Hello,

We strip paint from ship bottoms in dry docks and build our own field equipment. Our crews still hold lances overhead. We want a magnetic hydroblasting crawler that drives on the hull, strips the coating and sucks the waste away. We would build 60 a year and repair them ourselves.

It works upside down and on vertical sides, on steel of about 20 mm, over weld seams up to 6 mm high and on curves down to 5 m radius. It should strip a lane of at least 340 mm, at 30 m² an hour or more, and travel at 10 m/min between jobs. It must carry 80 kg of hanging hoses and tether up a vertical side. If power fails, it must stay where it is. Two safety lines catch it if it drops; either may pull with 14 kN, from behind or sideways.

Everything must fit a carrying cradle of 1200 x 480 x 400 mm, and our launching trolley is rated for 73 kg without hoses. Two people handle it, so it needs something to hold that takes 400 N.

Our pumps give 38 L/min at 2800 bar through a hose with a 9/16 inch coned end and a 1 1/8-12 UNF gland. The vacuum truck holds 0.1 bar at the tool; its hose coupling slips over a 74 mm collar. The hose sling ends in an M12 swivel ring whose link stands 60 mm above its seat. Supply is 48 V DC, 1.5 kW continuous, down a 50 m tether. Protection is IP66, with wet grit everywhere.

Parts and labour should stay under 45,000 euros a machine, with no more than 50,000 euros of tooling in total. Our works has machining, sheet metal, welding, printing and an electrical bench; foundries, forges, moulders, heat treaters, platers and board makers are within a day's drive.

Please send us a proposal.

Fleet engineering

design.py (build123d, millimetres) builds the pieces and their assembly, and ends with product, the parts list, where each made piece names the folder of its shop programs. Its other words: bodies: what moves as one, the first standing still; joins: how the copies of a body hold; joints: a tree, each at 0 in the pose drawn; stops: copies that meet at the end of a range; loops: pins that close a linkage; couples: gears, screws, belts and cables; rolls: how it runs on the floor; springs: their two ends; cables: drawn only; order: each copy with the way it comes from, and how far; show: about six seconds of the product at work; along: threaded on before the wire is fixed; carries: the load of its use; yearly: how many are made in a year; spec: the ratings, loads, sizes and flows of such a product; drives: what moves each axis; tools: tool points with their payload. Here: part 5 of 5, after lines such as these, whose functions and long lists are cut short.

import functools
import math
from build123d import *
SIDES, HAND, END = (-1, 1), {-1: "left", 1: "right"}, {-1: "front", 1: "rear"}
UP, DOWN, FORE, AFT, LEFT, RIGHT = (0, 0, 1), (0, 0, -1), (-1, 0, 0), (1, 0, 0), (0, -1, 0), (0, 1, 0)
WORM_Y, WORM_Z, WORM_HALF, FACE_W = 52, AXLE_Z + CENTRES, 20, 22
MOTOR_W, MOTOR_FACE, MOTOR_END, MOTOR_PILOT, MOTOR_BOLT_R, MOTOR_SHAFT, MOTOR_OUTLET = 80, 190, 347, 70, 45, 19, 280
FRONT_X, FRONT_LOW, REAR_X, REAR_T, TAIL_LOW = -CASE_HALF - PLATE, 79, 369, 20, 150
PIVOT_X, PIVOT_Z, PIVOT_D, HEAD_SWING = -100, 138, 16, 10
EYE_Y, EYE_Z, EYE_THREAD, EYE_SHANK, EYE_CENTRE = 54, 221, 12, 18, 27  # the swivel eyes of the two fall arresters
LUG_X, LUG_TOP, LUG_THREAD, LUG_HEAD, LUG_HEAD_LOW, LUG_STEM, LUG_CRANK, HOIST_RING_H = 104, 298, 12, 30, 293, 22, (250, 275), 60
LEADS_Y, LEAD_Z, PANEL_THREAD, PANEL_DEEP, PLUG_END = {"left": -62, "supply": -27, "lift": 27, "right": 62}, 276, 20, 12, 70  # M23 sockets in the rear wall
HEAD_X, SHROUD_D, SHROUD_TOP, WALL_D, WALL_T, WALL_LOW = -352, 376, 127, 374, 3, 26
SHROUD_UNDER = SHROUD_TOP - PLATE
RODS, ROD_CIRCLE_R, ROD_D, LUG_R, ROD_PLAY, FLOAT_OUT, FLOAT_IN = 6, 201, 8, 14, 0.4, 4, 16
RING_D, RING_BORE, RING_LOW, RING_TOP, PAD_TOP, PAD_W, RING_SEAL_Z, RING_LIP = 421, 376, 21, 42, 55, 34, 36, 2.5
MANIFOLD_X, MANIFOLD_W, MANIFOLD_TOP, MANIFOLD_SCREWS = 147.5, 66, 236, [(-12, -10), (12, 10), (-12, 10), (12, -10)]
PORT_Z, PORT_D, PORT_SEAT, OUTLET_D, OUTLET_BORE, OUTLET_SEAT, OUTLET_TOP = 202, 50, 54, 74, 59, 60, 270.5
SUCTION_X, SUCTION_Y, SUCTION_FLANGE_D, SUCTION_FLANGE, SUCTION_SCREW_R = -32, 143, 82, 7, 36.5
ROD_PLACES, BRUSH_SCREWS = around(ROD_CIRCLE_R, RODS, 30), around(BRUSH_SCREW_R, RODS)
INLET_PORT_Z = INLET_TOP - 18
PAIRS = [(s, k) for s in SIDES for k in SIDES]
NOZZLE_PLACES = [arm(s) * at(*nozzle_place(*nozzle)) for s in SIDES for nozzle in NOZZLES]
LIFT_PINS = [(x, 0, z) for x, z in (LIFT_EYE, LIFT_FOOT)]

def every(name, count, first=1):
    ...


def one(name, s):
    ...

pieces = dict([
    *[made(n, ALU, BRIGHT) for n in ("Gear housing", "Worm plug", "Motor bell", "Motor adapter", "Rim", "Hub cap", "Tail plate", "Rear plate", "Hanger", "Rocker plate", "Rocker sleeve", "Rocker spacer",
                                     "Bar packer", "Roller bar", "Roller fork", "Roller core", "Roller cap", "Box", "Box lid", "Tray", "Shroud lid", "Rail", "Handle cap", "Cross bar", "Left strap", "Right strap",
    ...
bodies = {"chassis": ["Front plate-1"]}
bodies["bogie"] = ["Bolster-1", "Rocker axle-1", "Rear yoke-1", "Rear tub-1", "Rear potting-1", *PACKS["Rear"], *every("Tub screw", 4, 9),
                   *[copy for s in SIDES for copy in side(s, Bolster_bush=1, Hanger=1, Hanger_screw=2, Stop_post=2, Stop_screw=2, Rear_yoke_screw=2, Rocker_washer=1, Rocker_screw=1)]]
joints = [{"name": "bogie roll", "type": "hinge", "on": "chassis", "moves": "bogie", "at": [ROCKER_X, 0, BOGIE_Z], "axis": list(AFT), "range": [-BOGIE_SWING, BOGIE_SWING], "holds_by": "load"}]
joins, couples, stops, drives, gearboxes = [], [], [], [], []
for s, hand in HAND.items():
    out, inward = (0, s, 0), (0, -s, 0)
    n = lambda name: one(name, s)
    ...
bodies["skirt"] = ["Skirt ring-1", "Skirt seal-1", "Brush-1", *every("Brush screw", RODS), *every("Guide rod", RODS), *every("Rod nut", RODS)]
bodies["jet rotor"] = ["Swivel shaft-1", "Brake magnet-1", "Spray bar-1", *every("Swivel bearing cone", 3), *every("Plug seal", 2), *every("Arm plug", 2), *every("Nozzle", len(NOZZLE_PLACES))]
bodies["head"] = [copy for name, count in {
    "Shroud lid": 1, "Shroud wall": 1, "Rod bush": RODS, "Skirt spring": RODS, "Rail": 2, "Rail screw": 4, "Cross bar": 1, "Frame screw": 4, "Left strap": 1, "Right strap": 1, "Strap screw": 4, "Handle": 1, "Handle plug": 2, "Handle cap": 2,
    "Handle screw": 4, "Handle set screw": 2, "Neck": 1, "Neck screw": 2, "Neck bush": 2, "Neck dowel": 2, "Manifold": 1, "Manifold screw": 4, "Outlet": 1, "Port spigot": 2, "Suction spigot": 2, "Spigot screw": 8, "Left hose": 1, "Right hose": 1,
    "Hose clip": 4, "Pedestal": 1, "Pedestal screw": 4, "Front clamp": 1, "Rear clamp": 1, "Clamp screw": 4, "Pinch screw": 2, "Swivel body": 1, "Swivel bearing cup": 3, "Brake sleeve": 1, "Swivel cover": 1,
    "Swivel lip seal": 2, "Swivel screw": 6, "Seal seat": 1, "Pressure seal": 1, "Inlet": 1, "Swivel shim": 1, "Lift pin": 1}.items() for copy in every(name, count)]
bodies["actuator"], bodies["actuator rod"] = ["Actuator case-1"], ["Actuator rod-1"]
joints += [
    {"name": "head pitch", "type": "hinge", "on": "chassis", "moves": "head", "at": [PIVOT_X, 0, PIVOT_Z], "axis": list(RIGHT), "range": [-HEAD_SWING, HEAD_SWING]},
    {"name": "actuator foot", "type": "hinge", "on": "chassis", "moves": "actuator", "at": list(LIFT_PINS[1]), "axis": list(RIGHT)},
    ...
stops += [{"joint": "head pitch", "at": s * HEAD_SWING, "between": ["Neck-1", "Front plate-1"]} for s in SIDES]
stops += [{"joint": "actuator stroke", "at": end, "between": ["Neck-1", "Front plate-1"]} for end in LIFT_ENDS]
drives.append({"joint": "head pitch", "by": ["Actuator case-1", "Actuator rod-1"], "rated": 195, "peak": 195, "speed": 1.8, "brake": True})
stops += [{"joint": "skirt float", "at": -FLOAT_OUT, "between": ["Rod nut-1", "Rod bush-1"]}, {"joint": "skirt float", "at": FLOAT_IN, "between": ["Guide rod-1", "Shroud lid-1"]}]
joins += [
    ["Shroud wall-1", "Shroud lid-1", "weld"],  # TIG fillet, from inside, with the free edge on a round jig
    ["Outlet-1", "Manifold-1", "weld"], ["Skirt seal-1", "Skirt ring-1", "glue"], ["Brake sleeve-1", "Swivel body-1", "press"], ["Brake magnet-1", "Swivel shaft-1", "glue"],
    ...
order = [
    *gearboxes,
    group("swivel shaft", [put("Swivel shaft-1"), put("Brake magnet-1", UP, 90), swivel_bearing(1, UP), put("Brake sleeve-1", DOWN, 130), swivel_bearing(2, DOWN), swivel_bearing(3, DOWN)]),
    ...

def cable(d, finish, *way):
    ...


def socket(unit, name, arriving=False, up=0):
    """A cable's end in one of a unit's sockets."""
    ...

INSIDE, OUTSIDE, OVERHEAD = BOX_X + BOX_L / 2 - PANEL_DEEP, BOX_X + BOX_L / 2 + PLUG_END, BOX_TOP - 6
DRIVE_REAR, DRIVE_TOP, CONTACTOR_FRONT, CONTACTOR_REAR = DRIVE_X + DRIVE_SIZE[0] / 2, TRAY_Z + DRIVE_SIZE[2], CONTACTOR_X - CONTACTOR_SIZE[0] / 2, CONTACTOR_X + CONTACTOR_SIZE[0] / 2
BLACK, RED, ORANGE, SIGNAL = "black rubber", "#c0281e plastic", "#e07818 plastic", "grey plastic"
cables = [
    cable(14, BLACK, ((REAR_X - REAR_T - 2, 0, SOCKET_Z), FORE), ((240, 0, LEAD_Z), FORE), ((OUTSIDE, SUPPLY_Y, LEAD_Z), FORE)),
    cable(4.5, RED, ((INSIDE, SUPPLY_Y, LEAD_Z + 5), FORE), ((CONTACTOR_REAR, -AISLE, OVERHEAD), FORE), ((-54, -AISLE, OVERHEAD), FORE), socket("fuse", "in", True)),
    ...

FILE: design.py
for s, hand in HAND.items():
    unit, inner = f"{hand} drive", HAND[-s]
    cables += [cable(4, RED, socket("contactor", hand), ((DRIVE_REAR + 18, s * 26, DRIVE_TOP - 4), (0, s, 0)), socket(unit, inner, True, 2)),
               cable(4, BLACK, socket("bus", hand), ((DRIVE_REAR + 6, s * 18, LEAD_Z + 4), AFT), ((DRIVE_REAR + 16, s * 29, LEAD_Z - 6), (0, s, 0)), socket(unit, inner, True, -2)),
               cable(8, ORANGE, socket(unit, "motor"), ((INSIDE, LEADS_Y[hand], LEAD_Z), AFT)),
               cable(13, ORANGE, ((OUTSIDE, LEADS_Y[hand], LEAD_Z), AFT), ((MOTOR_OUTLET, s * WORM_Y, LEAD_Z), AFT))]

product = {
    "name": "Magnetic hydroblasting crawler",
    "yearly": 60,
    "pieces": pieces, "bodies": bodies, "joins": joins, "joints": joints, "stops": stops, "couples": couples, "drives": drives,
    "loops": [{"between": ["actuator rod", "head"], "at": list(LIFT_PINS[0]), "axis": list(RIGHT)}],
    "tools": [{"on": "Hose lug-1", "at": [LUG_X, 0, LUG_TOP + HOIST_RING_H], "payload_kg": 80}],  # hoses and tether
    "springs": [{"copy": f"Skirt spring-{k + 1}", "from": ["skirt", [HEAD_X + x, y, PAD_TOP]], "to": ["head", [HEAD_X + x, y, SHROUD_UNDER]]} for k, (x, y) in enumerate(ROD_PLACES)],
    "rolls": {"along": list(FORE), "wheels": [[f"{hand} wheel", one("Tyre", s)] for s, hand in HAND.items()] + [[f"{HAND[s]} {END[k]} omni", wheel] for (s, k), wheel in zip(PAIRS, every("Omni wheel", 4))]},
    "cables": cables,
    "carries": [{"on": ["Hose lug-1"], "newtons": 785}],
    "order": order,
    "show": [
        {"move": {"jet rotor": 720}, "seconds": 0.8},
        {"move": {"roll": 400, "jet rotor": 3600}, "seconds": 2.4, "steady": True},
        {"move": {"skirt float": 12, "roll": 470, "jet rotor": 4320}, "seconds": 0.6, "steady": True},
        {"move": {"skirt float": 0, "roll": 520, "jet rotor": 4680}, "seconds": 0.6},
        {"move": {"head pitch": HEAD_SWING, "skirt float": -FLOAT_OUT}, "seconds": 1.6},
    ],
    "spec": {
        "size": [None, 430, None], "grams": 73000, "volts": 48, "watts": 1500, "ip": 66, "mates": [["Hose lug-1", f"M{LUG_THREAD}"]],
        "loads": [*[{"on": "Safety eye-1", "newtons": 14000, "way": list(way), "at": [REAR_X + EYE_CENTRE, -EYE_Y, EYE_Z]} for way in (AFT, LEFT)],
                  {"on": "Hose lug-1", "newtons": 785, "way": list(LEFT), "at": [LUG_X, 0, LUG_TOP + HOIST_RING_H]},
                  {"on": "Handle-1", "newtons": 400, "way": list(UP)}, *[{"joint": f"{hand} wheel", "newton_metres": 150} for hand in HAND.values()],
                  *[{"on": copy, "newtons": pull, "way": list(DOWN)} for copy, pull in (("Main yoke-1", 12000), ("Rear yoke-1", 2000), ("Shroud lid-1", 1100))],
                  *[{"in": copy, "bar": 2800} for copy in ("Inlet-1", "Swivel shaft-1", "Spray bar-1")]],
        "flows": [{"of": "water", "bar": 2800, "in": [HEAD_X, 0, INLET_PORT_Z - 2], "out": [round(v, 2) for v in (NOZZLE_PLACES[0] * Pos(0, 0, -6)).position], "bore": 2.4},
                  {"of": "air", "in": [HEAD_X + SUCTION_X, SUCTION_Y, SHROUD_TOP], "out": [HEAD_X + MANIFOLD_X, 0, OUTLET_TOP - 3], "bore": 45}],
    },
}
